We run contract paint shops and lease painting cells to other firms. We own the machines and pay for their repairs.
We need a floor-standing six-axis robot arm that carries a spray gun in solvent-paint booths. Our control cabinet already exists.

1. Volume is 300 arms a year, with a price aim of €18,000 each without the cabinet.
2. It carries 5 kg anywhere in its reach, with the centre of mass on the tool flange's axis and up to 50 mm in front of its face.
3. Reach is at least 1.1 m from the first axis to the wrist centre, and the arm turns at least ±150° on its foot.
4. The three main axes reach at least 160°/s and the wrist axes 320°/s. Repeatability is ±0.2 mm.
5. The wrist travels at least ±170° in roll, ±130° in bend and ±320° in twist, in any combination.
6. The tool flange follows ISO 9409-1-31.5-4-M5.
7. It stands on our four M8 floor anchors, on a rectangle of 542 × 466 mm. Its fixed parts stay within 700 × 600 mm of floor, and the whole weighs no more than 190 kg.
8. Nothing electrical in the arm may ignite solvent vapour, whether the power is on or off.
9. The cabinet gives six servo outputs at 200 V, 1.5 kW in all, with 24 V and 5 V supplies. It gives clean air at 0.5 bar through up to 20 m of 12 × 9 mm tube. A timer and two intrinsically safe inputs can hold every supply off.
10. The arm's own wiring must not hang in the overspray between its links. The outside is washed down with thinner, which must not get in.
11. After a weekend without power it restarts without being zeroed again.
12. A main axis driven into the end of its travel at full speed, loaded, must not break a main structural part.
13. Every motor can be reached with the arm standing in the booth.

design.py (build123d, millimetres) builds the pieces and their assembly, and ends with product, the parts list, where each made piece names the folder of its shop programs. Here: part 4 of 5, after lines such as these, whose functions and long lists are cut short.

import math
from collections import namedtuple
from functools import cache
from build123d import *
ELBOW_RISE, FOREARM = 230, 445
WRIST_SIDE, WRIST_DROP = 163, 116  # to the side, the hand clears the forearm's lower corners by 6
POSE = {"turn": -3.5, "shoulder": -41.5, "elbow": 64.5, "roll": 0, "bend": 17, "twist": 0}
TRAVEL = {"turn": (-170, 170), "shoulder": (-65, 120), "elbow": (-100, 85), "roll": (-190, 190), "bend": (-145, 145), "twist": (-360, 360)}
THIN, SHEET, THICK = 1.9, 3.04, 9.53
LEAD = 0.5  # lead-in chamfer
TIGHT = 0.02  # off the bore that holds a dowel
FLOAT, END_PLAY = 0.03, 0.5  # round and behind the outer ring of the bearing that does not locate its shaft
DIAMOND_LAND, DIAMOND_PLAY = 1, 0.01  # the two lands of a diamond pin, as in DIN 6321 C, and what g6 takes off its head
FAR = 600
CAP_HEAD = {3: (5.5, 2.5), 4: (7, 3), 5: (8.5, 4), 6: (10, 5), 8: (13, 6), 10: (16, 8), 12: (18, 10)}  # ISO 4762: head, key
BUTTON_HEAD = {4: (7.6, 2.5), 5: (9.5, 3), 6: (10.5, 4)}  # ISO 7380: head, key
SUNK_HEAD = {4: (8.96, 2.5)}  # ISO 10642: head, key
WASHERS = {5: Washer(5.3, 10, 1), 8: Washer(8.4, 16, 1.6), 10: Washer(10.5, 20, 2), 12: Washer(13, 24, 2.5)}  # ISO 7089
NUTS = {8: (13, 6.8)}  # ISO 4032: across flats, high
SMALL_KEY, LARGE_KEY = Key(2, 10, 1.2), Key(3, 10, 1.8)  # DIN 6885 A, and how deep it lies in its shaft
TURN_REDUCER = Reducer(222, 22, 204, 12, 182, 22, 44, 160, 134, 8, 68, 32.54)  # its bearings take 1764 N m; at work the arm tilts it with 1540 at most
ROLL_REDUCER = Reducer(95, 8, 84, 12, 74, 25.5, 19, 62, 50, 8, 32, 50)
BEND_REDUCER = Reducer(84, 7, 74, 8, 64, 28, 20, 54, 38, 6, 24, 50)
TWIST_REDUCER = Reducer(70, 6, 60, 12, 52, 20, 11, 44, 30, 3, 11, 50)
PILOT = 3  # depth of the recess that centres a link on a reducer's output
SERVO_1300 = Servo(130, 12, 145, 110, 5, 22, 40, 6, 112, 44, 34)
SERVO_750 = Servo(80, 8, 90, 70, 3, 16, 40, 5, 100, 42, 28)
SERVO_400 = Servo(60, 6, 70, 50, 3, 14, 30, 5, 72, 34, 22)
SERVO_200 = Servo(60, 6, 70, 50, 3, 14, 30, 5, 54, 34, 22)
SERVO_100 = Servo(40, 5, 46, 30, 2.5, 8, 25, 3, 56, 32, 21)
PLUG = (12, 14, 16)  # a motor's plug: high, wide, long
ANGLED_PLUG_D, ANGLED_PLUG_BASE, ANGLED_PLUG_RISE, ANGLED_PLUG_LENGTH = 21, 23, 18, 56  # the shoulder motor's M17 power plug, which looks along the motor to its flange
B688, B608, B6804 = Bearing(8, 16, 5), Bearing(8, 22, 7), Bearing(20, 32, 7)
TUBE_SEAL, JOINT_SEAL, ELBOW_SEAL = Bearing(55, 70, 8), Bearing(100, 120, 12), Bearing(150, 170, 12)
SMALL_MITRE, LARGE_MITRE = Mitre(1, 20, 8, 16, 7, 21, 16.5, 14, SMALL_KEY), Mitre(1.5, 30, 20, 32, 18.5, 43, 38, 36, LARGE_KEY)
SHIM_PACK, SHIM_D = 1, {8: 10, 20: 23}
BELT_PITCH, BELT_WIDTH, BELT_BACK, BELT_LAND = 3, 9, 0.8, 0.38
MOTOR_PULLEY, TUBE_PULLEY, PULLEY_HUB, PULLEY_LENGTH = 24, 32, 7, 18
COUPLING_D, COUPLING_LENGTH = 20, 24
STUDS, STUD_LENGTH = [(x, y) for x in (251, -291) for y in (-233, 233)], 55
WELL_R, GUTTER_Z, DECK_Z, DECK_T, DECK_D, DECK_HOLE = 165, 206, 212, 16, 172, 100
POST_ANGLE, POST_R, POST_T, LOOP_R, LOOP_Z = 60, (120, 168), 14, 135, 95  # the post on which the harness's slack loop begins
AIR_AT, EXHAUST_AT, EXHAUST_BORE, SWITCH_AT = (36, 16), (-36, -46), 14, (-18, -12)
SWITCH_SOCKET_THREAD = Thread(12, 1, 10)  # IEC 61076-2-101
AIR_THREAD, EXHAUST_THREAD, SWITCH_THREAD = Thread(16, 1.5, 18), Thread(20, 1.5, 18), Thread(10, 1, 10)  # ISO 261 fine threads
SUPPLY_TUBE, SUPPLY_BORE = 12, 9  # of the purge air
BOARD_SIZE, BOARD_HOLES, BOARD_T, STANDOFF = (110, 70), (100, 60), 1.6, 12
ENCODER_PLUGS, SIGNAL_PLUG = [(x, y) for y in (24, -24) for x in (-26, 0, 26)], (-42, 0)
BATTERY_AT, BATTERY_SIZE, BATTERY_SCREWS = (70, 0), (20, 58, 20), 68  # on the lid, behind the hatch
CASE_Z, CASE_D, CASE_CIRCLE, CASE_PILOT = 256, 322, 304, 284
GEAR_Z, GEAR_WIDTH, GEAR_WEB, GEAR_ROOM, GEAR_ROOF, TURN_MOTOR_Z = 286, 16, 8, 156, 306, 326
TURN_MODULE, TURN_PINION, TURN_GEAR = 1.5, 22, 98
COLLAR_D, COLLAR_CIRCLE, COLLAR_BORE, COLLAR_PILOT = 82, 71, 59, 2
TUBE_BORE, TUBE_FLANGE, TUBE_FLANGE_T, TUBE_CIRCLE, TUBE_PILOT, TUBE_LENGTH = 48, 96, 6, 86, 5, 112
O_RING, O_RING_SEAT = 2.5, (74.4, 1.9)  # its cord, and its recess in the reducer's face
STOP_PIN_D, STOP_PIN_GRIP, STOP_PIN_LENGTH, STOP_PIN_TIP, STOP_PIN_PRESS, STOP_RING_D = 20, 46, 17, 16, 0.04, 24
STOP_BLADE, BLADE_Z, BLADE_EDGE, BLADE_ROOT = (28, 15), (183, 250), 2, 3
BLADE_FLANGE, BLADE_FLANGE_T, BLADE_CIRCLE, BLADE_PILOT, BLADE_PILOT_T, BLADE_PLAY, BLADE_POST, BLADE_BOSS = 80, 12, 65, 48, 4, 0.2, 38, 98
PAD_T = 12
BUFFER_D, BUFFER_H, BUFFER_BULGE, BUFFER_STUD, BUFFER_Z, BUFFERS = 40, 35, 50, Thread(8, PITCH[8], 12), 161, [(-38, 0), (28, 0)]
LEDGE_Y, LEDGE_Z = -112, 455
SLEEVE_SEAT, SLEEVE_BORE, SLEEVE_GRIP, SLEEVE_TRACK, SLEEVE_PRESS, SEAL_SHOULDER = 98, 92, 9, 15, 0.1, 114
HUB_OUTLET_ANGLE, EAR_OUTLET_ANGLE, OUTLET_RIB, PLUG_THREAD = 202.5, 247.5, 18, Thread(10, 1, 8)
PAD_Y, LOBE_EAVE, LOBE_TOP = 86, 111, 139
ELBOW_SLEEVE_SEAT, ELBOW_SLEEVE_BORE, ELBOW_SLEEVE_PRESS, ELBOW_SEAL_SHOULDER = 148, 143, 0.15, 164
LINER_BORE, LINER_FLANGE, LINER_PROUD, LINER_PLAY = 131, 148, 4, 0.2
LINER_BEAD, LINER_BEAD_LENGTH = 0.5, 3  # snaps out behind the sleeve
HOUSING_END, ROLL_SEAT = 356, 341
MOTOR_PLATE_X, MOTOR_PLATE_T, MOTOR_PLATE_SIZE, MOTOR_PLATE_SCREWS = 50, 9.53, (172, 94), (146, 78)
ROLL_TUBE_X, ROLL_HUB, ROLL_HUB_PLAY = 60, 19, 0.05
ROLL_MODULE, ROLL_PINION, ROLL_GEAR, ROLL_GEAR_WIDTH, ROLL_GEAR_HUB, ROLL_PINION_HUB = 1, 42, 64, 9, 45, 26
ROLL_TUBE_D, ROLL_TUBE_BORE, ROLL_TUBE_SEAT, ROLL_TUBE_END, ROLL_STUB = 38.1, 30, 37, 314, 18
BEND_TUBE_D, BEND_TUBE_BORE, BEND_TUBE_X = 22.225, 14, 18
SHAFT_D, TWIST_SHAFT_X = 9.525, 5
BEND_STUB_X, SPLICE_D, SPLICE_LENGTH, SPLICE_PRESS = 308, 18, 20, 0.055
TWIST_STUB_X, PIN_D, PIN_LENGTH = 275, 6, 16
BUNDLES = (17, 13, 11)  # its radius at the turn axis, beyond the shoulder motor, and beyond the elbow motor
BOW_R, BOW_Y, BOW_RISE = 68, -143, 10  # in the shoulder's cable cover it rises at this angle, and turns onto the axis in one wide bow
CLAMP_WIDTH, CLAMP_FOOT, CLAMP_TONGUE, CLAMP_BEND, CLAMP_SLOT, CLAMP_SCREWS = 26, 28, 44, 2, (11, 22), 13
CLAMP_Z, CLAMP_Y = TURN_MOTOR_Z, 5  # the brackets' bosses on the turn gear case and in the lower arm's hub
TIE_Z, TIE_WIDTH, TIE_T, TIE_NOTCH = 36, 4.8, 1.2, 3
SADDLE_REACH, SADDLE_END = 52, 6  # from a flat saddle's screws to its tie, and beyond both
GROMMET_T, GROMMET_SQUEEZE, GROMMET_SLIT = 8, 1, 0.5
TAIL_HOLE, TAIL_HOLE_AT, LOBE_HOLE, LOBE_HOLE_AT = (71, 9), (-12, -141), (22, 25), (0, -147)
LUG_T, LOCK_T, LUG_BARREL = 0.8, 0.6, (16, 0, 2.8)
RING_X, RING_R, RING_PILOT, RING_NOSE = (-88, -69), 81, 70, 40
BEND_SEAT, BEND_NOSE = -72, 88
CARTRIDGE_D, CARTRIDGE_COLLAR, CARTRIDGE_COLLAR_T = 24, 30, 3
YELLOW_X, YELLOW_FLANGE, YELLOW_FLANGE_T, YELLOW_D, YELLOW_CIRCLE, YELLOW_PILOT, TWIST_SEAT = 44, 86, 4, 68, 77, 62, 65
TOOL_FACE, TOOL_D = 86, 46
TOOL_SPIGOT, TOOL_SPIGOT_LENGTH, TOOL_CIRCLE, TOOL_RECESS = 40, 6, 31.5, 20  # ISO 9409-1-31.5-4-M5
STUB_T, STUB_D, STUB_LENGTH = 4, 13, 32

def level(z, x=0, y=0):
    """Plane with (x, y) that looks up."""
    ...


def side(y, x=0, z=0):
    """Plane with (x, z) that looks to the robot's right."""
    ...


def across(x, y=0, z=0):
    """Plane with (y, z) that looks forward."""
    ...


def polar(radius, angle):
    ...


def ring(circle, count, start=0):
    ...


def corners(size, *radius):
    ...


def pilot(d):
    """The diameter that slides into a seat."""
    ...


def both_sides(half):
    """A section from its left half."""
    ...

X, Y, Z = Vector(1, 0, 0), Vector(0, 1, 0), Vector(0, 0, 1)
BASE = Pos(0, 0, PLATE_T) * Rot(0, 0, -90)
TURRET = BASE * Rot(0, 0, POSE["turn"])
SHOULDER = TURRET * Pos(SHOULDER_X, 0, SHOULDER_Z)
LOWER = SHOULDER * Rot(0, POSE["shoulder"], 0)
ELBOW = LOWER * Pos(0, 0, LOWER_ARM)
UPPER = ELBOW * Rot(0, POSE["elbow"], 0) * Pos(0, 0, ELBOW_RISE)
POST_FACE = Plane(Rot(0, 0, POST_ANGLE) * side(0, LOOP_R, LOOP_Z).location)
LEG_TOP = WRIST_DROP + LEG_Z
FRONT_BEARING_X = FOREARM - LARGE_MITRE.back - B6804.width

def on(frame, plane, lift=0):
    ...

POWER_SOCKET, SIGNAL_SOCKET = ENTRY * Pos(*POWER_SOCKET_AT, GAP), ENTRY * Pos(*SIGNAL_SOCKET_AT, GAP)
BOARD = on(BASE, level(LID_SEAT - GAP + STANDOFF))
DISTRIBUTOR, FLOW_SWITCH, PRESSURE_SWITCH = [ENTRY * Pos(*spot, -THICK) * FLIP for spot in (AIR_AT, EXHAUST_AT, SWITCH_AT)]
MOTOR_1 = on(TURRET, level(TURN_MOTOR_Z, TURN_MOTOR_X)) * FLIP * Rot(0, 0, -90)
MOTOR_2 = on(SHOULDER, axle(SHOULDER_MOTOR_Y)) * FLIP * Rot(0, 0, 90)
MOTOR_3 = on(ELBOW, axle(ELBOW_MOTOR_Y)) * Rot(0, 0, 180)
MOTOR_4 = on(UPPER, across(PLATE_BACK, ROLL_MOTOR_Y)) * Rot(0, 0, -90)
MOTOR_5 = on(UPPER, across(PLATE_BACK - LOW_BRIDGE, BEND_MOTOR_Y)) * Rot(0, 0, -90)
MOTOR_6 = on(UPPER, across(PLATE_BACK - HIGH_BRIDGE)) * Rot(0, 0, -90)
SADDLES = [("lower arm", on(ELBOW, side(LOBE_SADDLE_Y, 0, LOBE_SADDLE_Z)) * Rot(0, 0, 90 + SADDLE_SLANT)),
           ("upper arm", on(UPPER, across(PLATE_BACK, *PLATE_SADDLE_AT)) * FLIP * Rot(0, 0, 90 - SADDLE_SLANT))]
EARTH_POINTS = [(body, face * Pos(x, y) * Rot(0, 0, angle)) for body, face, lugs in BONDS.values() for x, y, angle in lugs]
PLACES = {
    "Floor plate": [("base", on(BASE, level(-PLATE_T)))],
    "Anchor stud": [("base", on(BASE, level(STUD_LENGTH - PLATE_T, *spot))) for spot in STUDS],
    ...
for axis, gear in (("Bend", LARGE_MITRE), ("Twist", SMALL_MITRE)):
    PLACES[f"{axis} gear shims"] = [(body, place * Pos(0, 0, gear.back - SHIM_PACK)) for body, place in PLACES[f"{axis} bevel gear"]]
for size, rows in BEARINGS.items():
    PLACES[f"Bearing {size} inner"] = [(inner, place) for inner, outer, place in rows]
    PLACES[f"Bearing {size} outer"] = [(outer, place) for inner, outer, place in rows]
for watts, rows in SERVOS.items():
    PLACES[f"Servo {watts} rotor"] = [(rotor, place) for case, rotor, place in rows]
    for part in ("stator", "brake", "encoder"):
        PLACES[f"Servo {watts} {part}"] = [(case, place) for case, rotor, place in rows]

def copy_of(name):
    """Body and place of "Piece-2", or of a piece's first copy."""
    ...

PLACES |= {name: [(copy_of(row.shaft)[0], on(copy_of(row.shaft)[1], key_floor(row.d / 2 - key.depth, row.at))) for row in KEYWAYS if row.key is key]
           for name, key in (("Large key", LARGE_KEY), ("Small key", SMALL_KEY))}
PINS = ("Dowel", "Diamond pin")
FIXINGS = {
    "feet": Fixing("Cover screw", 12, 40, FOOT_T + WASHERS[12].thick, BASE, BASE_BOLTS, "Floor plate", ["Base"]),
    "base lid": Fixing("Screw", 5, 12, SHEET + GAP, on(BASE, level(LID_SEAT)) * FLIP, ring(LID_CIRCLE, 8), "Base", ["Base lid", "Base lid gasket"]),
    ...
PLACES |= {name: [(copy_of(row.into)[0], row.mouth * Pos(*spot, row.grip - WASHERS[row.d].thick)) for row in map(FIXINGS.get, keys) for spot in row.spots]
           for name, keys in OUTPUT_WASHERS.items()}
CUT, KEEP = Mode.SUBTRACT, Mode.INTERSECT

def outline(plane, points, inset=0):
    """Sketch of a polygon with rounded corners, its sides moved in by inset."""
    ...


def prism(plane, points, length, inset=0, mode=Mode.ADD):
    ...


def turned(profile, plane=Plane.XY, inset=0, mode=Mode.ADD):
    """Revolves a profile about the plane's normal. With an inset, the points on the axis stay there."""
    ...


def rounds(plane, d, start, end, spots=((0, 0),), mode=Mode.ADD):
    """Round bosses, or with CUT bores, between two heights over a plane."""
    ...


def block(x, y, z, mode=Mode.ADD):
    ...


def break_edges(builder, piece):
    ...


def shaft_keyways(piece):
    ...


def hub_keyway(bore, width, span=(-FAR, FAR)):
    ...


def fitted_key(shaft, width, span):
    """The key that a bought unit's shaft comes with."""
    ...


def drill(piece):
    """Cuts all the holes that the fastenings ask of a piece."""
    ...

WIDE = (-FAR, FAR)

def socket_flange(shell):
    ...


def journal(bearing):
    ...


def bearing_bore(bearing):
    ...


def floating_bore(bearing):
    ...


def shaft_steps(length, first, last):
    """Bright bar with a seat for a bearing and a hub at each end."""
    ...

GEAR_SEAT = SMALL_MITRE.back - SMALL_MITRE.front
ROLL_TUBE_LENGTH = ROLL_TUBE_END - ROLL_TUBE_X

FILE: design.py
BEND_TUBE_LENGTH, BEND_STUB_LENGTH = BEND_STUB_X - BEND_TUBE_X, FOREARM - SMALL_MITRE.back - BEND_STUB_X
TWIST_STUB_LENGTH = FOREARM - SMALL_MITRE.front - TWIST_STUB_X
CARTRIDGE_LENGTH, CARTRIDGE_SEAM = WRIST_DROP - 2 * SMALL_MITRE.back, LEG_TOP - SMALL_MITRE.back
TOOL_BACK = TWIST_SEAT + TWIST_REDUCER.face
STEPS = {
    "Harness tube": ([-TUBE_FLANGE_T, (TUBE_FLANGE, 0), (TURN_REDUCER.shaft, TUBE_PILOT), (TUBE_SEAL.bore, TUBE_LENGTH)], [-TUBE_FLANGE_T, (TUBE_BORE, TUBE_LENGTH)]),
    "Stop pin": ([-STOP_PIN_GRIP, (STOP_PIN_D + STOP_PIN_PRESS, STOP_PIN_LENGTH - PAD_T), (STOP_PIN_TIP, STOP_PIN_LENGTH)], None),
    "Stop blade": ([-BLADE_FLANGE_T, (BLADE_FLANGE, 0), (BLADE_PILOT - BLADE_PLAY, BLADE_PILOT_T), (BLADE_POST, BLADE_Z[1] - BLADE_Z[0])], None),
    "Bearing spacer": ([0, (B6804.bore + 3, ROLL_TUBE_X - MOTOR_PLATE_X)], [0, (B6804.bore + 0.1, ROLL_TUBE_X - MOTOR_PLATE_X)]),
    "Seal sleeve": ([-SLEEVE_GRIP, (SLEEVE_SEAT + SLEEVE_PRESS, 0), (JOINT_SEAL.bore, SLEEVE_TRACK)], [-SLEEVE_GRIP, (SLEEVE_BORE, SLEEVE_TRACK)]),
    "Elbow seal sleeve": ([-SLEEVE_GRIP, (ELBOW_SLEEVE_SEAT + ELBOW_SLEEVE_PRESS, 0), (ELBOW_SEAL.bore, SLEEVE_TRACK)], [-SLEEVE_GRIP, (ELBOW_SLEEVE_BORE, SLEEVE_TRACK)]),
    "Harness liner": ([-SLEEVE_GRIP - LINER_BEAD_LENGTH, (ELBOW_SLEEVE_BORE + 2 * LINER_BEAD, -SLEEVE_GRIP), (ELBOW_SLEEVE_BORE - LINER_PLAY, SLEEVE_TRACK), (LINER_FLANGE, SLEEVE_TRACK + LINER_PROUD)],
                      [-SLEEVE_GRIP - LINER_BEAD_LENGTH, (LINER_BORE, SLEEVE_TRACK + LINER_PROUD)]),
    "Turn gear": ([0, (TURN_MODULE * (TURN_GEAR + 2), GEAR_WIDTH)], [0, (COLLAR_D, COLLAR_PILOT), (COLLAR_BORE, GEAR_WEB), (124, GEAR_WIDTH)]),
    "Turn pinion": ([0, (TURN_MODULE * (TURN_PINION + 2), GEAR_WIDTH + 2), (28, GEAR_WIDTH + 14)], [0, (SERVO_750.shaft, GEAR_WIDTH + 14)]),
    "Roll gear": ([0, (ROLL_MODULE * (ROLL_GEAR + 2), ROLL_GEAR_WIDTH), (ROLL_GEAR_HUB, ROLL_HUB)], [0, (ROLL_TUBE_SEAT, ROLL_HUB)]),
    "Roll pinion": ([0, (ROLL_MODULE * (ROLL_PINION + 2), ROLL_GEAR_WIDTH + 2), (ROLL_PINION_HUB, ROLL_GEAR_WIDTH + 9)], [0, (SERVO_200.shaft, ROLL_GEAR_WIDTH + 9)]),
    "Roll tube": ([0, (ROLL_TUBE_SEAT - ROLL_HUB_PLAY, ROLL_HUB), (ROLL_TUBE_D, ROLL_TUBE_LENGTH)],
                  [0, (bearing_bore(B6804), B6804.width), (ROLL_TUBE_BORE, ROLL_TUBE_LENGTH - ROLL_STUB - END_PLAY), (ROLL_REDUCER.shaft, ROLL_TUBE_LENGTH)]),
    "Bend tube": ([0, (journal(B6804), ROLL_TUBE_X + B6804.width - BEND_TUBE_X), (BEND_TUBE_D, BEND_TUBE_LENGTH)],
                  [0, (floating_bore(B688), B688.width + END_PLAY), (BEND_TUBE_BORE, BEND_TUBE_LENGTH - SPLICE_LENGTH - LEAD), (SPLICE_D, BEND_TUBE_LENGTH)]),
    "Bend stub": ([-SPLICE_LENGTH, (SPLICE_D + SPLICE_PRESS, 0), (BEND_TUBE_D, FRONT_BEARING_X - BEND_STUB_X), (journal(B6804), BEND_STUB_LENGTH)],
                  [-SPLICE_LENGTH, (BEND_TUBE_BORE, BEND_STUB_LENGTH - B688.width), (bearing_bore(B688), BEND_STUB_LENGTH)]),
    "Twist shaft": ([0, (journal(B688), BEND_TUBE_X + B688.width - TWIST_SHAFT_X), (SHAFT_D, TWIST_STUB_X - TWIST_SHAFT_X)], None),
    "Twist stub": ([-PIN_LENGTH, (PIN_D + TIGHT / 2, 0), (SHAFT_D, TWIST_STUB_LENGTH - GEAR_SEAT - B688.width), (journal(B688), TWIST_STUB_LENGTH)], None),
    "Cross shaft": shaft_steps(WRIST_SIDE - 2 * SMALL_MITRE.front, GEAR_SEAT + B688.width, GEAR_SEAT + B608.width),
    "Drop shaft": shaft_steps(WRIST_DROP - 2 * SMALL_MITRE.front, GEAR_SEAT + B688.width, GEAR_SEAT + B688.width),
    "Bearing sleeve": ([0, (pilot(CARTRIDGE_D), CARTRIDGE_SEAM - CARTRIDGE_COLLAR_T), (CARTRIDGE_COLLAR, CARTRIDGE_SEAM), (pilot(CARTRIDGE_D), CARTRIDGE_LENGTH)],
                       [0, (floating_bore(B688), B688.width + END_PLAY), (14, CARTRIDGE_LENGTH - B688.width), (bearing_bore(B688), CARTRIDGE_LENGTH)]),
    "Roll flange": ([RING_X[0], (2 * RING_R, RING_X[1]), (pilot(RING_PILOT), RING_X[1] + PILOT), (RING_NOSE, -LARGE_MITRE.back)],
                    [RING_X[0], (ROLL_REDUCER.output, RING_X[0] + PILOT), (B6804.outside - 3, FRONT_BEARING_X - FOREARM), (bearing_bore(B6804), -LARGE_MITRE.back)]),
    "Yellow ring": ([YELLOW_X - 4, (pilot(YELLOW_PILOT), YELLOW_X), (YELLOW_FLANGE, YELLOW_X + YELLOW_FLANGE_T), (YELLOW_D, TWIST_SEAT)], [YELLOW_X - 4, (TWIST_REDUCER.body, TWIST_SEAT)]),
    "Tool flange": ([TOOL_BACK, (TOOL_D, TOOL_FACE - TOOL_SPIGOT_LENGTH), (TOOL_SPIGOT, TOOL_FACE)], [TOOL_BACK, (TOOL_RECESS, TOOL_FACE)]),
    "Tool stub": ([-PILOT, (pilot(TOOL_RECESS), 0), (TOOL_SPIGOT + 2, STUB_T), (STUB_D, STUB_LENGTH)], None),
}
Teeth = namedtuple("Teeth", "module count width")
TEETH = {"Turn gear": Teeth(TURN_MODULE, TURN_GEAR, GEAR_WIDTH), "Turn pinion": Teeth(TURN_MODULE, TURN_PINION, GEAR_WIDTH + 2),
         "Roll gear": Teeth(ROLL_MODULE, ROLL_GEAR, ROLL_GEAR_WIDTH), "Roll pinion": Teeth(ROLL_MODULE, ROLL_PINION, ROLL_GEAR_WIDTH + 2)}
KEYED_BORES = {"Turn pinion": (SERVO_750.shaft, SERVO_750.key), "Roll pinion": (SERVO_200.shaft, SERVO_200.key), "Roll gear": (ROLL_TUBE_SEAT, LARGE_KEY.width)}
BACKLASH, PRESSURE_ANGLE, EDGE = 0.08, math.radians(20), 0.3
ROUNDED = {"Harness tube": {-1: 1, 1: 2}, "Harness liner": {-1: 2, 1: 4}}  # radii at the ends: outside for the seal's lip, in the bore for the harness


def stepped(name, way):
    """The profile of an outside (way -1) or a bore (way 1), with a lead-in or a radius at both ends."""
    steps = STEPS[name][way > 0]
    z, points = steps[0], []
    for d, end in steps[1:]:
        points += [(d / 2, z), (d / 2, end)]
        z = end
    (r0, z0), (r1, z1) = points[0], points[-1]
    if name in ROUNDED:
        radius = ROUNDED[name][way]
        if way < 0:
            return [(0, z0), (r0, z0, radius), *points[1:-1], (r1, z1, radius), (0, z1)]
        return [(0, z0 - 1), (2 * r0, z0), (r0, z0, radius), *points[1:-1], (r1, z1, radius), (2 * r1, z1), (0, z1 + 1)]
    return [(0, z0), (r0 + way * EDGE, z0), (r0, z0 + EDGE), *points[1:-1], (r1, z1 - EDGE), (r1 + way * EDGE, z1), (0, z1)]


def half_tooth(module, count, radius):
    """Half the angle that an involute tooth takes up at a radius, in radians."""
    pitch = module * count / 2
    roll = math.acos(min(pitch * math.cos(PRESSURE_ANGLE) / radius, 1))
    return (math.pi * module / 2 - BACKLASH) / (2 * pitch) + math.tan(PRESSURE_ANGLE) - PRESSURE_ANGLE - math.tan(roll) + roll


def gear_outline(module, count):
    pitch = module * count / 2
    flank = [(r, math.degrees(half_tooth(module, count, r))) for r in (pitch - 1.25 * module, pitch, pitch + module)]
    flanks = [[polar(r, 360 * k / count + way * a) for r, a in flank[::-way]] for k in range(count) for way in (-1, 1)]
    edges = [edge for a, b in zip(flanks, flanks[1:] + flanks[:1]) for edge in (Edge.make_three_point_arc(*a), Edge.make_line(a[-1], b[0]))]
    with BuildSketch() as teeth:
        add(Face(Wire(edges)))
    return teeth.sketch


def turned_piece(name):
    outside, bore = STEPS[name]
    with BuildPart() as piece:
        if name in TEETH:
            extrude(gear_outline(*TEETH[name][:2]), TEETH[name].width, dir=Z)
            for hub, end in outside[2:]:
                rounds(Plane.XY, hub, TEETH[name].width, end)
        else:
            turned(stepped(name, -1))
        if bore:
            turned(stepped(name, 1), mode=CUT)
        if name in KEYED_BORES:
            hub_keyway(*KEYED_BORES[name])
        shaft_keyways(name)
        drill(name)
    return piece.part


def make_harness_tube():
    return turned_piece("Harness tube")


def make_seal_sleeve():
    return turned_piece("Seal sleeve")


def make_elbow_seal_sleeve():
    return turned_piece("Elbow seal sleeve")


def make_harness_liner():
    return turned_piece("Harness liner")


def make_turn_gear():
    return turned_piece("Turn gear")


def make_turn_pinion():
    return turned_piece("Turn pinion")


def make_roll_gear():
    return turned_piece("Roll gear")


def make_roll_pinion():
    return turned_piece("Roll pinion")


def make_stop_pin():
    return turned_piece("Stop pin")


def make_stop_blade():
    with BuildPart() as blade:
        add(turned_piece("Stop blade"))
        block(WIDE, WIDE, (BLADE_PILOT_T, FAR), CUT)
        prism(Plane.XY, corners(STOP_BLADE, BLADE_EDGE), BLADE_Z[1] - BLADE_Z[0])
        shoulder = blade.faces().filter_by(Plane.XY).filter_by_position(Axis.Z, BLADE_PILOT_T - 1, BLADE_PILOT_T + 1)[0]
        fillet(shoulder.inner_wires()[0].edges(), BLADE_ROOT)
    return blade.part


def make_bearing_spacer():
    return turned_piece("Bearing spacer")


ROLL_KEY, ROLL_KEY_LENGTH = 6, 12  # the slot that drives the roll reducer


def make_roll_tube():
    with BuildPart() as tube:
        add(turned_piece("Roll tube"))
        with BuildSketch(across(0, 0, ROLL_TUBE_LENGTH)):
            SlotCenterToCenter(2 * ROLL_KEY_LENGTH, ROLL_KEY, rotation=90)
        extrude(amount=ROLL_TUBE_D, mode=CUT)
    return tube.part


def make_bend_tube():
    return turned_piece("Bend tube")


def make_bend_stub():
    return turned_piece("Bend stub")


def make_twist_shaft():
    return turned_piece("Twist shaft")


def make_twist_stub():
    return turned_piece("Twist stub")


def make_cross_shaft():
    return turned_piece("Cross shaft")


def make_drop_shaft():
    return turned_piece("Drop shaft")


def make_bearing_sleeve():
    return turned_piece("Bearing sleeve")


def make_roll_flange():
    with BuildPart() as flange:
        add(turned_piece("Roll flange"))
        break_edges(flange, "Roll flange")
    return flange.part


def make_yellow_ring():
    with BuildPart() as piece:
        add(turned_piece("Yellow ring"))
        break_edges(piece, "Yellow ring")
    return piece.part


TOOL_COUNTERBORE = 7.5


def make_tool_flange():
    with BuildPart() as flange:
        add(turned_piece("Tool flange"))
        rounds(Plane.XY, TOOL_COUNTERBORE, TOOL_BACK + FIXINGS["twist output"].grip, TOOL_FACE, FIXINGS["twist output"].spots, CUT)
    return flange.part


def make_tool_stub():
    return turned_piece("Tool stub")


def make_backup_board():  # shares out the encoder lines and their backup, and chains the motors' thermal protectors
    with BuildPart() as board:
        prism(Plane.XY, corners(BOARD_SIZE), BOARD_T)
        rounds(Plane.XY, 3.2, 0, BOARD_T, corners(BOARD_HOLES), CUT)
    return board.part


# ---- Bought drive units
CAM_RISE, CAM_Z = 16, (-14, -4)  # the wave generator or eccentric on a reducer's input


def make_reducer_case(unit, name):
    with BuildPart() as case:
        rounds(Plane.XY, pilot(unit.body), -unit.depth, unit.face - (1 if unit is TWIST_REDUCER else PILOT + 1))
        chamfer(case.edges().filter_by(GeomType.CIRCLE), 0.8)
        rounds(Plane.XY, unit.flange, 0, unit.thick)
        rounds(Plane.XY, unit.output + 0.2, 2, unit.face, mode=CUT)  # the output turns in here, on the unit's main bearing
        Hole(unit.shaft / 2 + 0.1)
        rounds(Plane.XY, unit.shaft + CAM_RISE + 0.2, CAM_Z[0] - 0.1, CAM_Z[1] + 0.1, mode=CUT)
        drill(f"{name} reducer case")
    return case.part


def make_reducer_output(unit, name):
    with BuildPart() as output:
        rounds(Plane.XY, pilot(unit.output), 2.1, unit.face)
        chamfer(output.edges().filter_by(GeomType.CIRCLE), LEAD)
        if unit is TWIST_REDUCER:
            rounds(Plane.XY, TOOL_RECESS, unit.face, unit.face + PILOT)
        rounds(Plane.XY, unit.shaft + 0.2, 0, unit.face, mode=CUT)
        if unit is TURN_REDUCER:
            rounds(level(unit.face), O_RING_SEAT[0], -O_RING_SEAT[1], 0, mode=CUT)
            rounds(Plane.XY, 4, 0, unit.face, FIXINGS["turn drain"].spots, CUT)
        drill(f"{name} reducer output")
    return output.part


def make_turn_reducer_input():
    with BuildPart() as shaft:
        rounds(Plane.XY, TURN_REDUCER.shaft, -TURN_REDUCER.depth - 1, TURN_REDUCER.face - TUBE_PILOT - 2)
        rounds(Plane.XY, TURN_REDUCER.shaft + CAM_RISE, *CAM_Z)
        rounds(Plane.XY, COLLAR_D, CASE_Z - GEAR_Z - COLLAR_PILOT, -TURN_REDUCER.depth - 0.2)
        Hole(COLLAR_BORE / 2)
        drill("Turn reducer input")
    return shaft.part


def make_input_gear(unit, servo, name):
    """The reducer's input gear, keyed and screwed to the motor's shaft."""
    with BuildPart() as gear:
        rounds(Plane.XY, unit.shaft, servo.lip + 3, servo.reach + FIXINGS[f"{name.lower()} input"].grip)
        rounds(Plane.XY, servo.shaft, 0, servo.reach, mode=CUT)
        hub_keyway(servo.shaft, servo.key, (0, servo.reach))
        drill(f"{name} reducer input")
    return gear.part


def make_roll_reducer_input():
    end = ROLL_TUBE_END - ROLL_SEAT
    with BuildPart() as shaft:
        rounds(Plane.XY, pilot(ROLL_REDUCER.shaft), end - ROLL_STUB, ROLL_REDUCER.face - 1)
        rounds(Plane.XY, ROLL_REDUCER.shaft + CAM_RISE, *CAM_Z)
        block((0, ROLL_TUBE_D / 2 - 1), (-pilot(ROLL_KEY) / 2, pilot(ROLL_KEY) / 2), (end - ROLL_KEY_LENGTH, end))
        Hole(BEND_TUBE_D / 2 + 1)
    return shaft.part


def make_bend_reducer_input():
    end, shoulder = BEND_SEAT + SMALL_MITRE.back, BEND_SEAT + LARGE_MITRE.back
    with BuildPart() as shaft:
        rounds(Plane.XY, LARGE_MITRE.bore, end, shoulder)
        rounds(Plane.XY, BEND_REDUCER.shaft, shoulder, BEND_REDUCER.face - 1)
        rounds(Plane.XY, BEND_REDUCER.shaft + CAM_RISE, *CAM_Z)
        shaft_keyways("Bend reducer input")
        Hole(BEND_TUBE_BORE / 2)
        rounds(Plane.XY, bearing_bore(B688), end, end + B688.width, mode=CUT)
    return shaft.part


def make_twist_reducer_input():
    end, shoulder = SMALL_MITRE.front - TWIST_SEAT, SMALL_MITRE.back - TWIST_SEAT
    with BuildPart() as shaft:
        rounds(Plane.XY, SMALL_MITRE.bore, end, shoulder)
        rounds(Plane.XY, TWIST_REDUCER.shaft, shoulder, TWIST_REDUCER.face - 0.2)
        rounds(Plane.XY, TWIST_REDUCER.shaft + CAM_RISE, *CAM_Z)
        shaft_keyways("Twist reducer input")
    return shaft.part


def is_angled(servo, part):
    return servo is SERVO_1300 and part == "stator"


def plug_at(servo, part):
    """Where the lead leaves the keyed plug of a motor's stator or encoder."""
    if is_angled(servo, part):
        return Vector(servo.square / 2 + ANGLED_PLUG_RISE, 0, ANGLED_PLUG_BASE / 2 + 1 + ANGLED_PLUG_LENGTH - servo.stator)
    depth = servo.stator - PLUG[2] / 2 - 2 if part == "stator" else servo.stator + servo.brake + servo.encoder / 2
    return Vector(servo.square / 2 + PLUG[0], 0, -depth)


def add_plug(servo, part):
    at = plug_at(servo, part)
    if is_angled(servo, part):
        prism(across(servo.square / 2, 0, at.Z - ANGLED_PLUG_LENGTH), corners((ANGLED_PLUG_BASE,) * 2, 2), ANGLED_PLUG_RISE + ANGLED_PLUG_BASE / 2)
        rounds(level(at.Z, at.X), ANGLED_PLUG_D, -ANGLED_PLUG_LENGTH, 0)
    else:
        prism(across(at.X, 0, at.Z), corners(PLUG[1:], 2), -PLUG[0] - 0.15 * servo.square)


def servo_section(servo):
    """A square whose corners are cut back for the screws."""
    half, corner = servo.square / 2, 0.17 * servo.square
    return both_sides([(corner, half), (half, corner), (half, -corner), (corner, -half)])


def make_servo_stator(servo, watts):
    with BuildPart() as stator:
        prism(Plane.XY, corners((servo.square,) * 2, servo.square / 10), -servo.flange)
        prism(Plane.XY, servo_section(servo), -servo.stator)
        rounds(Plane.XY, pilot(servo.spigot), 0, servo.lip)
        add_plug(servo, "stator")
        rounds(Plane.XY, servo.square / 2 + 1, -servo.stator + 5.9, -servo.flange - 5.9, mode=CUT)
        Hole(servo.shaft / 2 + 0.05)
        drill(f"Servo {watts} stator")
    return stator.part


def make_servo_rotor(servo, watts):
    with BuildPart() as rotor:
        rounds(Plane.XY, servo.shaft, -servo.stator - servo.brake - 8, servo.reach)
        rounds(Plane.XY, servo.square / 2, -servo.stator + 6, -servo.flange - 6)  # magnets
        rounds(Plane.XY, 0.7 * servo.square, -servo.stator - 8, -servo.stator - 5)  # brake disc
        rounds(Plane.XY, 0.5 * servo.square, -servo.stator - servo.brake - 8, -servo.stator - servo.brake - 7)  # code disc
        fitted_key(servo.shaft, servo.key, (servo.reach - 18, servo.reach - 2))
        drill(f"Servo {watts} rotor")
    return rotor.part

def make_servo_brake(servo):
    with BuildPart() as brake:
        prism(level(-servo.stator), servo_section(servo), -servo.brake)
        rounds(level(-servo.stator), 0.7 * servo.square + 2, -8.3, -4.7, mode=CUT)
        Hole(servo.shaft / 2 + 0.5)
    return brake.part


def make_servo_encoder(servo):
    back = level(-servo.stator - servo.brake)
    with BuildPart() as encoder:
        turned([(0, 0), (0.45 * servo.square, 0), (0.44 * servo.square, -servo.encoder, 3), (0, -servo.encoder)], back)
        add_plug(servo, "encoder")
        rounds(back, 0.6 * servo.square, -12, 0, mode=CUT)
    return encoder.part


def make_bearing_ring(bearing, inner):
    race = bearing.bore + 0.32 * (bearing.outside - bearing.bore)
    with BuildPart() as part:
        rounds(Plane.XY, race if inner else bearing.outside, 0, bearing.width)
        Hole((bearing.bore if inner else race + 0.1) / 2)
    return part.part


def make_shaft_seal(seal):
    lip, rim = seal.bore / 2, seal.outside / 2
    with BuildPart() as part:
        turned([(lip + 1, 0), (rim, 0), (rim, seal.width), (rim - 2, seal.width), (rim - 2, 2), (lip + 3, 2), (lip + 2, seal.width - 1), (lip, seal.width - 1), (lip, seal.width - 3)])
    return part.part


def make_bevel_gear(gear):  # the bend's pair runs at up to 8 m/s and has ground Zerol teeth; they are drawn straight
    """A mitre gear with its cone's apex at the origin."""
    pitch, virtual = gear.module * gear.teeth / 2, gear.teeth * math.sqrt(2)
    cone = pitch * math.sqrt(2)
    flank = [(math.tan(math.pi / 4 + math.atan(h * gear.module / cone)), math.degrees(half_tooth(gear.module, virtual, cone + h * gear.module)) * math.sqrt(2)) for h in (-1.25, -0.5, 0.2, 1)]
    tooth = [(slope, -angle) for slope, angle in flank] + flank[::-1]
    heel = pitch + 1.5 * gear.module
    with BuildPart() as part:
        loft([outline(level(z), [polar(slope * z, angle + 360 * k / gear.teeth) for k in range(gear.teeth) for slope, angle in tooth]) for z in (gear.front, heel)], ruled=True)
        turned([(0, 0), (2 * pitch, 0), (0, 2 * pitch)], mode=KEEP)  # back cone
        rounds(Plane.XY, gear.hub, heel, gear.back - SHIM_PACK)
        Hole(gear.bore / 2)
        hub_keyway(gear.bore, gear.key.width)
        drill("Bend bevel gear" if gear is LARGE_MITRE else "Twist bevel gear")
    return part.part


def make_shims(gear):  # a pack is drawn as one ring
    with BuildPart() as pack:
        rounds(Plane.XY, SHIM_D[gear.bore], 0, SHIM_PACK)
        Hole(gear.bore / 2 + 0.05)
    return pack.part


def pulley_radius(teeth):
    return teeth * BELT_PITCH / (2 * math.pi) - BELT_LAND


def make_pulley(name, teeth, bore, key):
    with BuildPart() as pulley:
        rounds(Plane.XY, 2 * pulley_radius(teeth), PULLEY_HUB, PULLEY_LENGTH)
        rounds(Plane.XY, 1.9, PULLEY_HUB, PULLEY_LENGTH, ring(2 * pulley_radius(teeth) - 0.6, teeth), CUT)
        rounds(Plane.XY, bore + 8, 0, PULLEY_HUB)
        flange = PULLEY_LENGTH if teeth == TUBE_PULLEY else PULLEY_HUB - 1  # one on each side of a belt
        rounds(Plane.XY, 2 * pulley_radius(teeth) + 5, flange, flange + 1)
        Hole(bore / 2)
        hub_keyway(bore, key)
        drill(name)
    return pulley.part


def make_belt(motor_teeth, tube_teeth, span):  # drawn without its teeth
    small, large = pulley_radius(motor_teeth), pulley_radius(tube_teeth)
    angle = 90 + math.degrees(math.asin((large - small) / span))
    with BuildPart() as belt:
        for out, mode in ((BELT_LAND + BELT_BACK, Mode.ADD), (0, CUT)):
            with BuildSketch():
                with BuildLine():
                    tube = ThreePointArc(*[polar(large + out, a) for a in (angle, 0, -angle)])
                    motor = ThreePointArc(*[Vector(polar(small + out, a)) - X * span for a in (angle, 180, -angle)])
                    Line(tube @ 0, motor @ 0)
                    Line(tube @ 1, motor @ 1)
                make_face()
            extrude(amount=BELT_WIDTH, dir=Z, mode=mode)
    return belt.part


def make_coupling():
    with BuildPart() as coupling:
        rounds(Plane.XY, COUPLING_D - 4, 0, COUPLING_LENGTH)
        for z in (0, COUPLING_LENGTH - 8):
            rounds(Plane.XY, COUPLING_D, z, z + 8)
        Hole(SERVO_100.shaft / 2)
        hub_keyway(SERVO_100.shaft, SERVO_100.key, (0, COUPLING_LENGTH / 2))
        hub_keyway(B688.bore, SMALL_KEY.width)
        drill("Coupling")
    return coupling.part


# ---- Bought fittings and fasteners
SOCKET_BACK, SWITCH_LENGTH = 20, 44
DISTRIBUTOR_LENGTH, AIR_OUTLETS = 36, dict(zip(("air shoulder", "air elbow", "air rear", "air nose"), ring(16, 4)))


def hexagon(across_flats, start, end, mode=Mode.ADD):
    prism(level(start), ring(across_flats / math.cos(math.pi / 6), 6), end - start, mode=mode)


def make_socket(name, shell):
    with BuildPart() as socket:
        prism(Plane.XY, socket_flange(shell), 3)
        rounds(Plane.XY, shell.barrel, 0, 24)
        rounds(Plane.XY, shell.rear, -SOCKET_BACK, 0)
        rounds(Plane.XY, shell.barrel - 4, 10, 24, mode=CUT)
        rounds(Plane.XY, 1.6, 10, 19, ring(30, 12) + ring(15, 6))  # a part of the contacts
        block((-1.5, 1.5), (shell.barrel / 2 - 4, shell.barrel / 2 - 1), (10, 24))  # key
        drill(name)
    return socket.part


def make_switch_socket():
    with BuildPart() as socket:
        hexagon(17, 0, 4)
        rounds(Plane.XY, SWITCH_SOCKET_THREAD.d, -SWITCH_SOCKET_THREAD.length, 16)
        rounds(Plane.XY, 9, 7, 16, mode=CUT)
        rounds(Plane.XY, 1, 7, 13, ring(5, 4, 45))
    return socket.part


def make_air_fitting():
    with BuildPart() as fitting:
        hexagon(22, 0, 8)
        rounds(Plane.XY, AIR_THREAD.d, -AIR_THREAD.length, 0)
        rounds(Plane.XY, SUPPLY_TUBE + 8, 8, 26)
        rounds(Plane.XY, SUPPLY_TUBE, 3, 26, mode=CUT)
        Hole(SUPPLY_BORE / 2)
    return fitting.part


def make_air_distributor():
    with BuildPart() as distributor:
        hexagon(22, 0, 16)
        rounds(Plane.XY, 28, 16, DISTRIBUTOR_LENGTH)
        rounds(Plane.XY, SUPPLY_BORE + 1, 0, 20, mode=CUT)
        rounds(Plane.XY, 23, 18, 22, mode=CUT)
        for name, spot in AIR_OUTLETS.items():
            rounds(Plane.XY, LEADS[name].d, 20, DISTRIBUTOR_LENGTH, [spot], CUT)
        drill("Air distributor")
    return distributor.part


def make_flow_switch():  # all the air that leaves passes through it
    with BuildPart() as switch:
        hexagon(27, 0, 16)
        rounds(Plane.XY, 26, 16, SWITCH_LENGTH)
        block((-6, 6), (-20, 0), (20, SWITCH_LENGTH))  # reed contact
        Hole(EXHAUST_BORE / 2)
        drill("Flow switch")
    return switch.part


def make_backup_battery():
    with BuildPart() as battery:
        prism(Plane.XY, corners(BATTERY_SIZE[:2], 3), BATTERY_SIZE[2])
        prism(Plane.XY, corners((10, BATTERY_SCREWS + 8), 3), FIXINGS["battery"].grip)
        drill("Backup battery")
    return battery.part


# Grease nipple DIN 71412 A M6
GREASE_NIPPLE_D = 6  # thread, major diameter
GREASE_NIPPLE_DEEP = 5.5  # length of the thread
GREASE_NIPPLE_AF = 7  # hexagon, across flats
GREASE_NIPPLE_BODY = 3  # height of the hexagon
GREASE_NIPPLE_ANGLE = 0  # the head's lean from the thread's axis
GREASE_NIPPLE_Z = 3  # height at which the head's axis leaves the thread's
GREASE_NIPPLE_OUT = 0  # along the head's axis to its foot
GREASE_NIPPLE_HEAD = 6.5  # diameter of the head's bead, which the coupler grips


def make_grease_nipple_nipple():
    lean = math.radians(GREASE_NIPPLE_ANGLE)
    along = (math.sin(lean), 0, math.cos(lean))
    with BuildPart() as nipple:
        Cylinder(GREASE_NIPPLE_D / 2, GREASE_NIPPLE_DEEP, align=(Align.CENTER, Align.CENTER, Align.MAX))
        chamfer(nipple.edges().group_by(Axis.Z)[0], 0.6)
        with BuildSketch():
            RegularPolygon(GREASE_NIPPLE_AF / 2, 6, major_radius=False, rotation=30)  # a flat faces +x
        extrude(amount=GREASE_NIPPLE_BODY)
        with BuildSketch(Plane(origin=(0, 0, GREASE_NIPPLE_Z), x_dir=(along[2], 0, -along[0]), z_dir=(0, -1, 0))):  # half the head
            f = GREASE_NIPPLE_OUT
            Polygon((0, 0), (3, 0), (3, f), (2.45, f + 1.4), (2.45, f + 2.8), (GREASE_NIPPLE_HEAD / 2, f + 3.8), (GREASE_NIPPLE_HEAD / 2, f + 4.9), (1.6, f + 7.5), (0, f + 7.5), align=None)
        revolve(axis=Axis((0, 0, GREASE_NIPPLE_Z), along))
        with Locations(Plane(origin=(0, 0, GREASE_NIPPLE_Z), x_dir=(along[2], 0, -along[0]), z_dir=along).offset(GREASE_NIPPLE_OUT + 7.5)):
            Cylinder(1, 1, mode=Mode.SUBTRACT)
            with Locations((0, 0, -0.9)):
                Sphere(0.9)  # the ball that closes it
        with Locations((0, 0, -GREASE_NIPPLE_DEEP)):
            Cylinder(1.25, GREASE_NIPPLE_DEEP + GREASE_NIPPLE_Z, align=(Align.CENTER, Align.CENTER, Align.MIN), mode=Mode.SUBTRACT)
    return nipple.part


def make_grease_plug():  # DIN 906; its thread is drawn without the taper
    with BuildPart() as plug:
        rounds(Plane.XY, PLUG_THREAD.d, -PLUG_THREAD.length, 0)
        chamfer(plug.edges().filter_by(GeomType.CIRCLE), 0.6)
        hexagon(5, -4, 0, CUT)
    return plug.part


def make_rear_buffer():  # a hollow barrel that bulges as it gives way
    end, waist = 0.4 * BUFFER_D, BUFFER_D / 2 + 1
    with BuildPart() as buffer:
        turned([(0, 0), (end, 0), (waist, BUFFER_H / 2, 25), (end, BUFFER_H), (end - 8, BUFFER_H), (waist - 8, BUFFER_H / 2, 17), (end - 8, 7), (0, 7)])
        rounds(Plane.XY, BUFFER_STUD.d, -BUFFER_STUD.length, 0)
    return buffer.part


def make_o_ring():
    with BuildPart() as o_ring:
        Torus((TURN_REDUCER.shaft + O_RING) / 2, O_RING / 2)
    return o_ring.part


def make_key(key):
    with BuildPart() as part:
        with BuildSketch():
            SlotOverall(key.length, key.width)
        extrude(amount=key.width)
    return part.part


def make_pressure_switch():
    with BuildPart() as switch:
        hexagon(19, 0, 8)
        rounds(Plane.XY, SWITCH_THREAD.d, -SWITCH_THREAD.length, 0)
        rounds(Plane.XY, 18, 8, SWITCH_LENGTH)
        rounds(Plane.XY, 3, -SWITCH_THREAD.length, 4, mode=CUT)
    return switch.part


def make_exhaust_valve():
    with BuildPart() as valve:
        hexagon(27, 0, 8)
        rounds(Plane.XY, EXHAUST_THREAD.d, -EXHAUST_THREAD.length, 0)
        turned([(0, 8), (13, 8), (12, 30, 2), (0, 30)])
        Hole(EXHAUST_BORE / 2)
    return valve.part


def make_cable_tie(bundle, tongue=THIN):
    half = CLAMP_WIDTH / 2 - TIE_NOTCH
    loop = [(tongue, half), (0, half + 0.5), (-bundle / 2, bundle, 5), (-2 * bundle, bundle, bundle - 1)]
    loop += [(x, -y, *radius) for x, y, *radius in reversed(loop)]
    with BuildPart() as tie:
        prism(level(TIE_Z - TIE_WIDTH / 2), loop, TIE_WIDTH, inset=-TIE_T)
        prism(level(TIE_Z - TIE_WIDTH / 2), loop, TIE_WIDTH, mode=CUT)
        prism(across(tongue + TIE_T / 2, 0, TIE_Z), corners((7, 8), 1), 5)  # ratchet head
    return tie.part


def make_earth_lug():
    with BuildPart() as lug:
        rounds(Plane.XY, 10, 0, LUG_T)
        block((0, LUG_BARREL[0]), (-2, 2), (0, LUG_T))
        rounds(across(*LUG_BARREL), 5, -8, 0)
        Hole(2.65)
    return lug.part


def make_earth_lock_washer():
    with BuildPart() as washer:
        rounds(Plane.XY, 10, 0, LOCK_T)
        rounds(Plane.XY, 1.6, 0, LOCK_T, ring(9.4, 8), CUT)
        Hole(2.65)
    return washer.part


def make_standoff():
    with BuildPart() as standoff:
        hexagon(5.5, 0, STANDOFF)
        rounds(Plane.XY, 3, -3, 0)
        drill("Standoff")
    return standoff.part


def make_eye_bolt():  # DIN 580 M10
    with BuildPart() as bolt:
        turned([(0, -17), (5, -17), (5, 0), (12.5, 0), (12.5, 3.5), (3, 8), (0, 8)])
        with Locations(side(0, 0, 23)):
            Torus(17.5, 5)
    return bolt.part


def make_anchor_stud():
    with BuildPart() as stud:
        rounds(Plane.XY, 8, -STUD_LENGTH, 0)
        chamfer(stud.edges().filter_by(GeomType.CIRCLE), 0.8)
    return stud.part


def make_nut(d):
    with BuildPart() as nut:
        hexagon(NUTS[d][0], 0, NUTS[d][1])
        Hole(d / 2)
    return nut.part


def make_washer(d):
    with BuildPart() as washer:
        rounds(Plane.XY, WASHERS[d].outside, 0, WASHERS[d].thick)
        Hole(WASHERS[d].bore / 2)
    return washer.part


def make_fastener(kind, d, length):
    with BuildPart() as part:
        if kind == "Dowel":
            rounds(Plane.XY, d, 0, length)
            chamfer(part.edges().filter_by(GeomType.CIRCLE), EDGE)
        elif kind == "Diamond pin":  # a round shank, an undercut, and a head that is relieved down to two lands
            rounds(Plane.XY, d, 0, length / 2)
            rounds(Plane.XY, d - DIAMOND_PLAY, length / 2 + LEAD, length)
            chamfer(part.edges().filter_by(GeomType.CIRCLE), EDGE)
            rounds(Plane.XY, d - 2 * LEAD, length / 2, length / 2 + LEAD)
            relief = [(DIAMOND_LAND / 2, d / 2), (0.4 * d, 0), (DIAMOND_LAND / 2, -d / 2), (d, -d / 2), (d, d / 2)]
            for way in (1, -1):
                prism(level(length / 2), [(way * x, y) for x, y in relief], length, mode=CUT)
        else:
            turned([(0, -length), (0.38 * d, -length), (d / 2, 0.12 * d - length), (d / 2, 0), (0, 0)])
        if kind == "Set screw":
            hexagon(d / 2, -d / 2, 0, CUT)
        elif kind == "Sunk screw":
            head, key = SUNK_HEAD[d]
            turned([(0, 0), (head / 2 - EDGE, 0), (head / 2 - EDGE, -EDGE), (0, -head / 2)])
            hexagon(key, -0.4 * d, 0, CUT)
        elif kind == "Button screw":
            head, key = BUTTON_HEAD[d]
            turned([(0, 0), (head / 2, 0), (head / 2, 0.1 * d), (0.3 * head, 0.55 * d, 0.3 * d), (0, 0.55 * d)])
            hexagon(key, 0.15 * d, d, CUT)
        elif kind not in PINS:
            head, key = CAP_HEAD[d]
            turned([(0, 0), (head / 2, 0), (head / 2, 0.9 * d), (head / 2 - 0.1 * d, d), (0, d)])
            hexagon(key, 0.45 * d, d, CUT)
    return part.part


# ---- Copies

def copies(name, shape):
    return [place * shape for body, place in PLACES[name]]


def fasteners(kind, d, length):
    shape, drop = make_fastener(kind, d, length), length if kind in PINS else 0
    return [row.mouth * Pos(*spot, row.grip - drop) * shape for row in FIXINGS.values() if row[:3] == (kind, d, length) for spot in row.spots]


def fastener_name(row):
    return f"{row.kind} {'' if row.kind in PINS else 'M'}{row.d}x{row.length}"


def fastener_copies(key):
    """The names of one row's screws or dowels."""
    row, keys = FIXINGS[key], list(FIXINGS)
    before = sum(len(FIXINGS[other].spots) for other in keys[:keys.index(key)] if FIXINGS[other][:3] == row[:3])
    return [f"{fastener_name(row)}-{before + k + 1}" for k in range(len(row.spots))]


# ---- The harness
# Each lead's diameter, and its place in the bundle at the turn axis, beyond the shoulder motor and beyond the elbow motor
Lead = namedtuple("Lead", "d turn arm elbow", defaults=[None, None])
LEADS = {
    "stator 1": Lead(9, (6, -0.5)), "encoder 1": Lead(5.5, (-7, 2.5)),
    "stator 2": Lead(10.5, (-9.5, -6)), "encoder 2": Lead(5.5, (2.5, -7.5)),
    "stator 3": Lead(7.5, (5, 12), (-6.5, 6)), "encoder 3": Lead(5.5, (-2, -1), (7.5, 6.5)),
    "stator 4": Lead(7.5, (-9, 9), (7, -5.5), (5.5, -4)), "encoder 4": Lead(5.5, (-2, 6), (-0.5, 10), (-4, 6.5)),
    "stator 5": Lead(7.5, (9.5, -8.5), (0, -9), (-1.5, -7)), "encoder 5": Lead(5.5, (13.5, -2.5), (10, 1), (8, 2)),
    "stator 6": Lead(7.5, (-2.5, -12.5), (-2.5, -1), (-1, 0.5)), "encoder 6": Lead(5.5, (13, 4), (4, 1.5), (3.5, 6)),
    "air shoulder": Lead(6, (-2.5, 12.5)), "air elbow": Lead(4, (4.5, -13), (-10.5, 1.5)),
    "air rear": Lead(6, (-13.5, 2), (-9, -4), (-8, 0)), "air nose": Lead(4, (11, 9.5), (-6.5, -8.5), (-7, -5)),
    "earth": Lead(3.5, (3, 6), (4.5, 10), (0, 9)),
}


def point(frame, *at):
    return [round(v, 3) for v in (frame * Pos(*at)).position]


def heading(frame, way):
    return [round(v, 6) for v in ((frame * Pos(way)).position - frame.position).normalized()]


def gate(body, frame, at, way, side_by_side=None, slot=(0, 0)):
    """A point that a cable passes; slot is its place in the bundle there."""
    shift = side_by_side.normalized() * slot[0] + way.cross(side_by_side).normalized() * slot[1] if any(slot) else Vector()
    return [body, point(frame, Vector(at) + shift), heading(frame, way)]


def round_base(radius, angle, z):
    return "base", BASE, (*polar(radius, angle), z), Vector(polar(1, angle - 90)), Z


TO_POST = [round_base(205, 165, 125), round_base(150, 110, 100), round_base(LOOP_R, POST_ANGLE, LOOP_Z), ("base", on(BASE, POST_FACE), (0, 0, CLAMP_TONGUE), Z, Y)]
# From the tie on the post a slack loop runs round the base and up the tube: 1 m to the turret's tie, which the turn twists by 170 degrees a metre.
THROUGH_TURN = [round_base(145, -20, 85), round_base(140, -100, 80), round_base(120, 180, 85), ("base", BASE, (-55, 70, 100), X, Z),
                ("base", BASE, (-2, 25, 140), Z - Y, Y + Z), ("base", BASE, (0, 0, DECK_Z - DECK_T), Z, Y), ("turret", TURRET, (0, 0, CLAMP_Z + CLAMP_TONGUE), Z, Y)]
THROUGH_LEDGE = ("turret", TURRET, (*TAIL_HOLE_AT, LEDGE_Z), Z, X)
SHOULDER_BOW = SHOULDER * Rot(0, -BOW_RISE, 0)
THROUGH_SHOULDER = [("turret", TURRET, (-12, -70, 412), -Y, X), THROUGH_LEDGE, ("turret", TURRET, (50, -140, 494), X, -Z),
                    ("turret", SHOULDER_BOW, (-BOW_R, BOW_Y, 0), X, Y / 2 - Z), ("turret", SHOULDER_BOW, (0, BOW_Y + BOW_R, 0), Y, -X - Z),
                    ("lower arm", LOWER, (0, CLAMP_Y - TIE_Z, 0), Y, -X), ("lower arm", LOWER, (0, 0, 36), Z, -X), ("lower arm", LOWER, (0, 0, 320), Z, -X)]
ON_SADDLES = [(body, place, (SADDLE_REACH, 0, SHEET + BUNDLES[2]), X * way, side_by_side) for (body, place), way, side_by_side in zip(SADDLES, (1, -1), (Y, Z))]
# Between the saddles' ties the bundle is 255 long, and bends no tighter than 56 (7.5 times a motor cable) from end to end of the elbow's travel.
# It is drawn without the last 20 of that slack
THROUGH_ELBOW = [("lower arm", ELBOW, (0, PAD_Y - 1.5 * GROMMET_T, LOBE_HOLE_AT[1]), Y + Z / 4, -X), ON_SADDLES[0],
                 ("upper arm", UPPER, (10, 62, 54 - ELBOW_RISE), Vector(0.2, -0.8, 1), Z / 5 - X), ("upper arm", UPPER, (19, 48, 93 - ELBOW_RISE), Z + X / 4, Z / 4 - X), ON_SADDLES[1]]
TO_TURRET = TO_POST + THROUGH_TURN


def along(name, rows):
    """The points of one lead in the bundle. In the turret's ledge the leads lie in one row, so that the cable cover can slide home over them."""
    lead = LEADS[name]
    in_arms = sorted((other for other in LEADS.values() if other.arm), key=lambda other: other.arm)
    gates = []
    for row in rows:
        if row is THROUGH_LEDGE:
            slot = (sum(other.d for other in in_arms[:in_arms.index(lead)]) + (lead.d - sum(other.d for other in in_arms)) / 2, 0)
        elif any(row is other for other in THROUGH_ELBOW):
            slot = lead.elbow
        else:
            slot = lead.turn if any(row is other for other in TO_TURRET) else lead.arm
        gates.append(gate(*row, slot))
    return gates


def fanned(name, end):
    """From the last tie a lead bends over, runs under the wrist motors and bends up again to its end."""
    start, end = [(UPPER.inverse() * place).position for place in (Pos(along(name, THROUGH_ELBOW)[-1][1]), end)]
    radius = (end.Z - start.Z) / 2
    run = end - start - Z * 2 * radius
    ways = (start + (Z + run.normalized()) * radius, end - (Z + run.normalized()) * radius)
    return [gate("upper arm", UPPER, at, run) for at in ways if run.length > 2 * radius]


def motor_cable(axis, part):
    """From the entry plate or the backup board to one plug of the motor of that axis."""
    servo, place, body = [(SERVO_750, MOTOR_1, "turret"), (SERVO_1300, MOTOR_2, "turret"), (SERVO_400, MOTOR_3, "lower arm"),
                          (SERVO_200, MOTOR_4, "upper arm"), (SERVO_100, MOTOR_5, "upper arm"), (SERVO_100, MOTOR_6, "upper arm")][axis - 1]
    name, power, plug = f"{part} {axis}", part == "stator", plug_at(servo, part)
    if power:
        route = [gate("base", POWER_SOCKET, (*polar(13, 60 * axis), -SOCKET_BACK), -Z), *along(name, TO_POST[:1])]
    else:
        route = [gate("base", BOARD, (*ENCODER_PLUGS[axis - 1], BOARD_T), Z), gate("base", BASE, (-66 - 6 * axis, 90, 56), Y)]
    route += along(name, TO_TURRET[1:] + THROUGH_SHOULDER * (axis > 2) + THROUGH_ELBOW * (axis > 3))
    if axis == 1:
        route.append(gate(body, TURRET, (20, 120, 465), Vector(-1, 1.5, -0.5)) if power else gate(body, place, plug + (30, 10, 25), -Z))
    elif axis == 2 and power:
        route.append(gate(body, TURRET, (100, 110, 495), X + Z / 2))
    elif axis == 2:
        route += [gate(body, TURRET, (95, 132, 462), X), gate(body, SHOULDER, (-92, 180, -44), Y), gate(body, place, plug + (26, 0, 32), -Z)]
    elif axis == 3:
        route.append(gate(body, ELBOW, (10 * power, -80, -134), -Y))
        route += [gate(body, ELBOW, (-8, -110, -96), Z), gate(body, place, plug + (26, 0, 30), -Z)] * (not power)
    else:
        route += fanned(name, place * Pos(plug))
    return {"d": LEADS[name].d, "finish": "black rubber" if power else "grey plastic", "through": route + [gate(body, place, plug, -Z if is_angled(servo, part) else -X)]}


def earth_wire(number, *route):
    """From the second lug of one piece to the first lug of the next."""
    start = [gate(*EARTH_POINTS[2 * number - 3], LUG_BARREL, X + Z)] * (number > 1)
    return {"d": LEADS["earth"].d, "finish": "green plastic", "through": [*start, *route, gate(*EARTH_POINTS[2 * number - 2], LUG_BARREL, -X)]}


def purge_tube(name, rows, *end):
    """From the distributor to the far end of one motor bay."""
    start = gate("base", DISTRIBUTOR, (*AIR_OUTLETS[name], DISTRIBUTOR_LENGTH), Z)
    return {"d": LEADS[name].d, "finish": "#40a8e0 plastic", "through": [start, *along(name, TO_TURRET + rows), *[gate(*row) for row in end]]}


def wire_pair(start, end):
    """Two wires between two places that both look out along z."""
    return [{"d": 2, "finish": f"{colour} plastic", "through": [gate("base", start, (1.25 * way, 0, 0), Z), gate("base", end, (1.25 * way, 0, 0), -Z)]}
            for colour, way in (("brown", 1), ("blue", -1))]


# ---- Steps of assembly

def put(names, frame=BASE, way=Z, travel=60):
    names = [name if "-" in name or "@" in name else f"{name}-1" for name in ([names] if isinstance(names, str) else names)]
    return {"put": names, "from": heading(frame, way), "travel": travel}


def lay(name, travel=20, way=Z):
    """Puts a piece on along its own z."""
    return put(name, copy_of(name)[1], way, travel)


def fasten(*keys, travel=0):
    return [put(fastener_copies(key), FIXINGS[key].mouth, Z, travel or FIXINGS[key].length + 1) for key in keys]


def put_by(names, frame, *moves):
    """Puts pieces on by several straight moves, given from their place outward."""
    return {"put": put(names)["put"], "path": [point(Rot(*frame.orientation), move) for move in moves]}


def fasten_in_pockets(key, rise, aside):
    """Screws that come in from the side, one by one, and then go down into their holes. A stub key with a long arm tightens them."""
    row = FIXINGS[key]
    return [put_by(screw, row.mouth, Z * rise, Vector(spot).normalized() * aside) for screw, spot in zip(fastener_copies(key), row.spots)]


def clamp(number, travel=220):
    return [lay(f"Cable clamp bracket-{number}", travel), *fasten(f"clamp {number}", travel=travel)]


def tie(name):
    return {"put": [name], "in_place": "tied"}


def several(name, first, last):
    return [f"{name}-{k}" for k in range(first, last + 1)]


def earth(number, travel=20):
    return [lay(f"Earth lock washer-{number}", travel), lay(f"Earth lug-{number}", travel), *fasten(f"earth {number}", travel=travel)]


def shims_and_key(axis, number, key):
    return [lay(f"{axis} gear shims-{number}", 60, -Z), lay(key)]


def built_aside(name, steps, frame, way, travel):
    return [{"group": name, "steps": steps}, put(f"@{name}", frame, way, travel)]


def put_pinned(link, pin, frame, way, travel):
    """A link gets its pin under the press, and then goes onto its reducer."""
    return built_aside(f"pinned {link.lower()}", [{"put": [f"{link}-1"]}, *fasten(pin, travel=60)], frame, way, travel)


def servo_parts(watts, number=1):
    return [f"Servo {watts} {part}-{number}" for part in ("stator", "rotor", "brake", "encoder")]


def reducer_parts(name):
    return [f"{name} reducer {part}-1" for part in ("case", "output", "input")]


def bearing_rings(size, number):
    return [f"Bearing {size} inner-{number}", f"Bearing {size} outer-{number}"]


def hinge(name, parent, child, frame, way):
    joint = {"name": name, "type": "hinge", "on": parent, "moves": child, "at": point(frame, 0, 0, 0), "axis": heading(frame, way)}
    return joint | ({"range": [end - POSE[name] for end in TRAVEL[name]]} if name in TRAVEL else {})


def move(seconds, *angles):
    return {"move": {name: angle - POSE[name] for name, angle in zip(POSE, angles)}, "seconds": seconds}


# ---- Parts list
BLUE = "#0a56d6 paint"
FOAM_GASKETS = ["Base cover gasket", "Forearm gasket"]
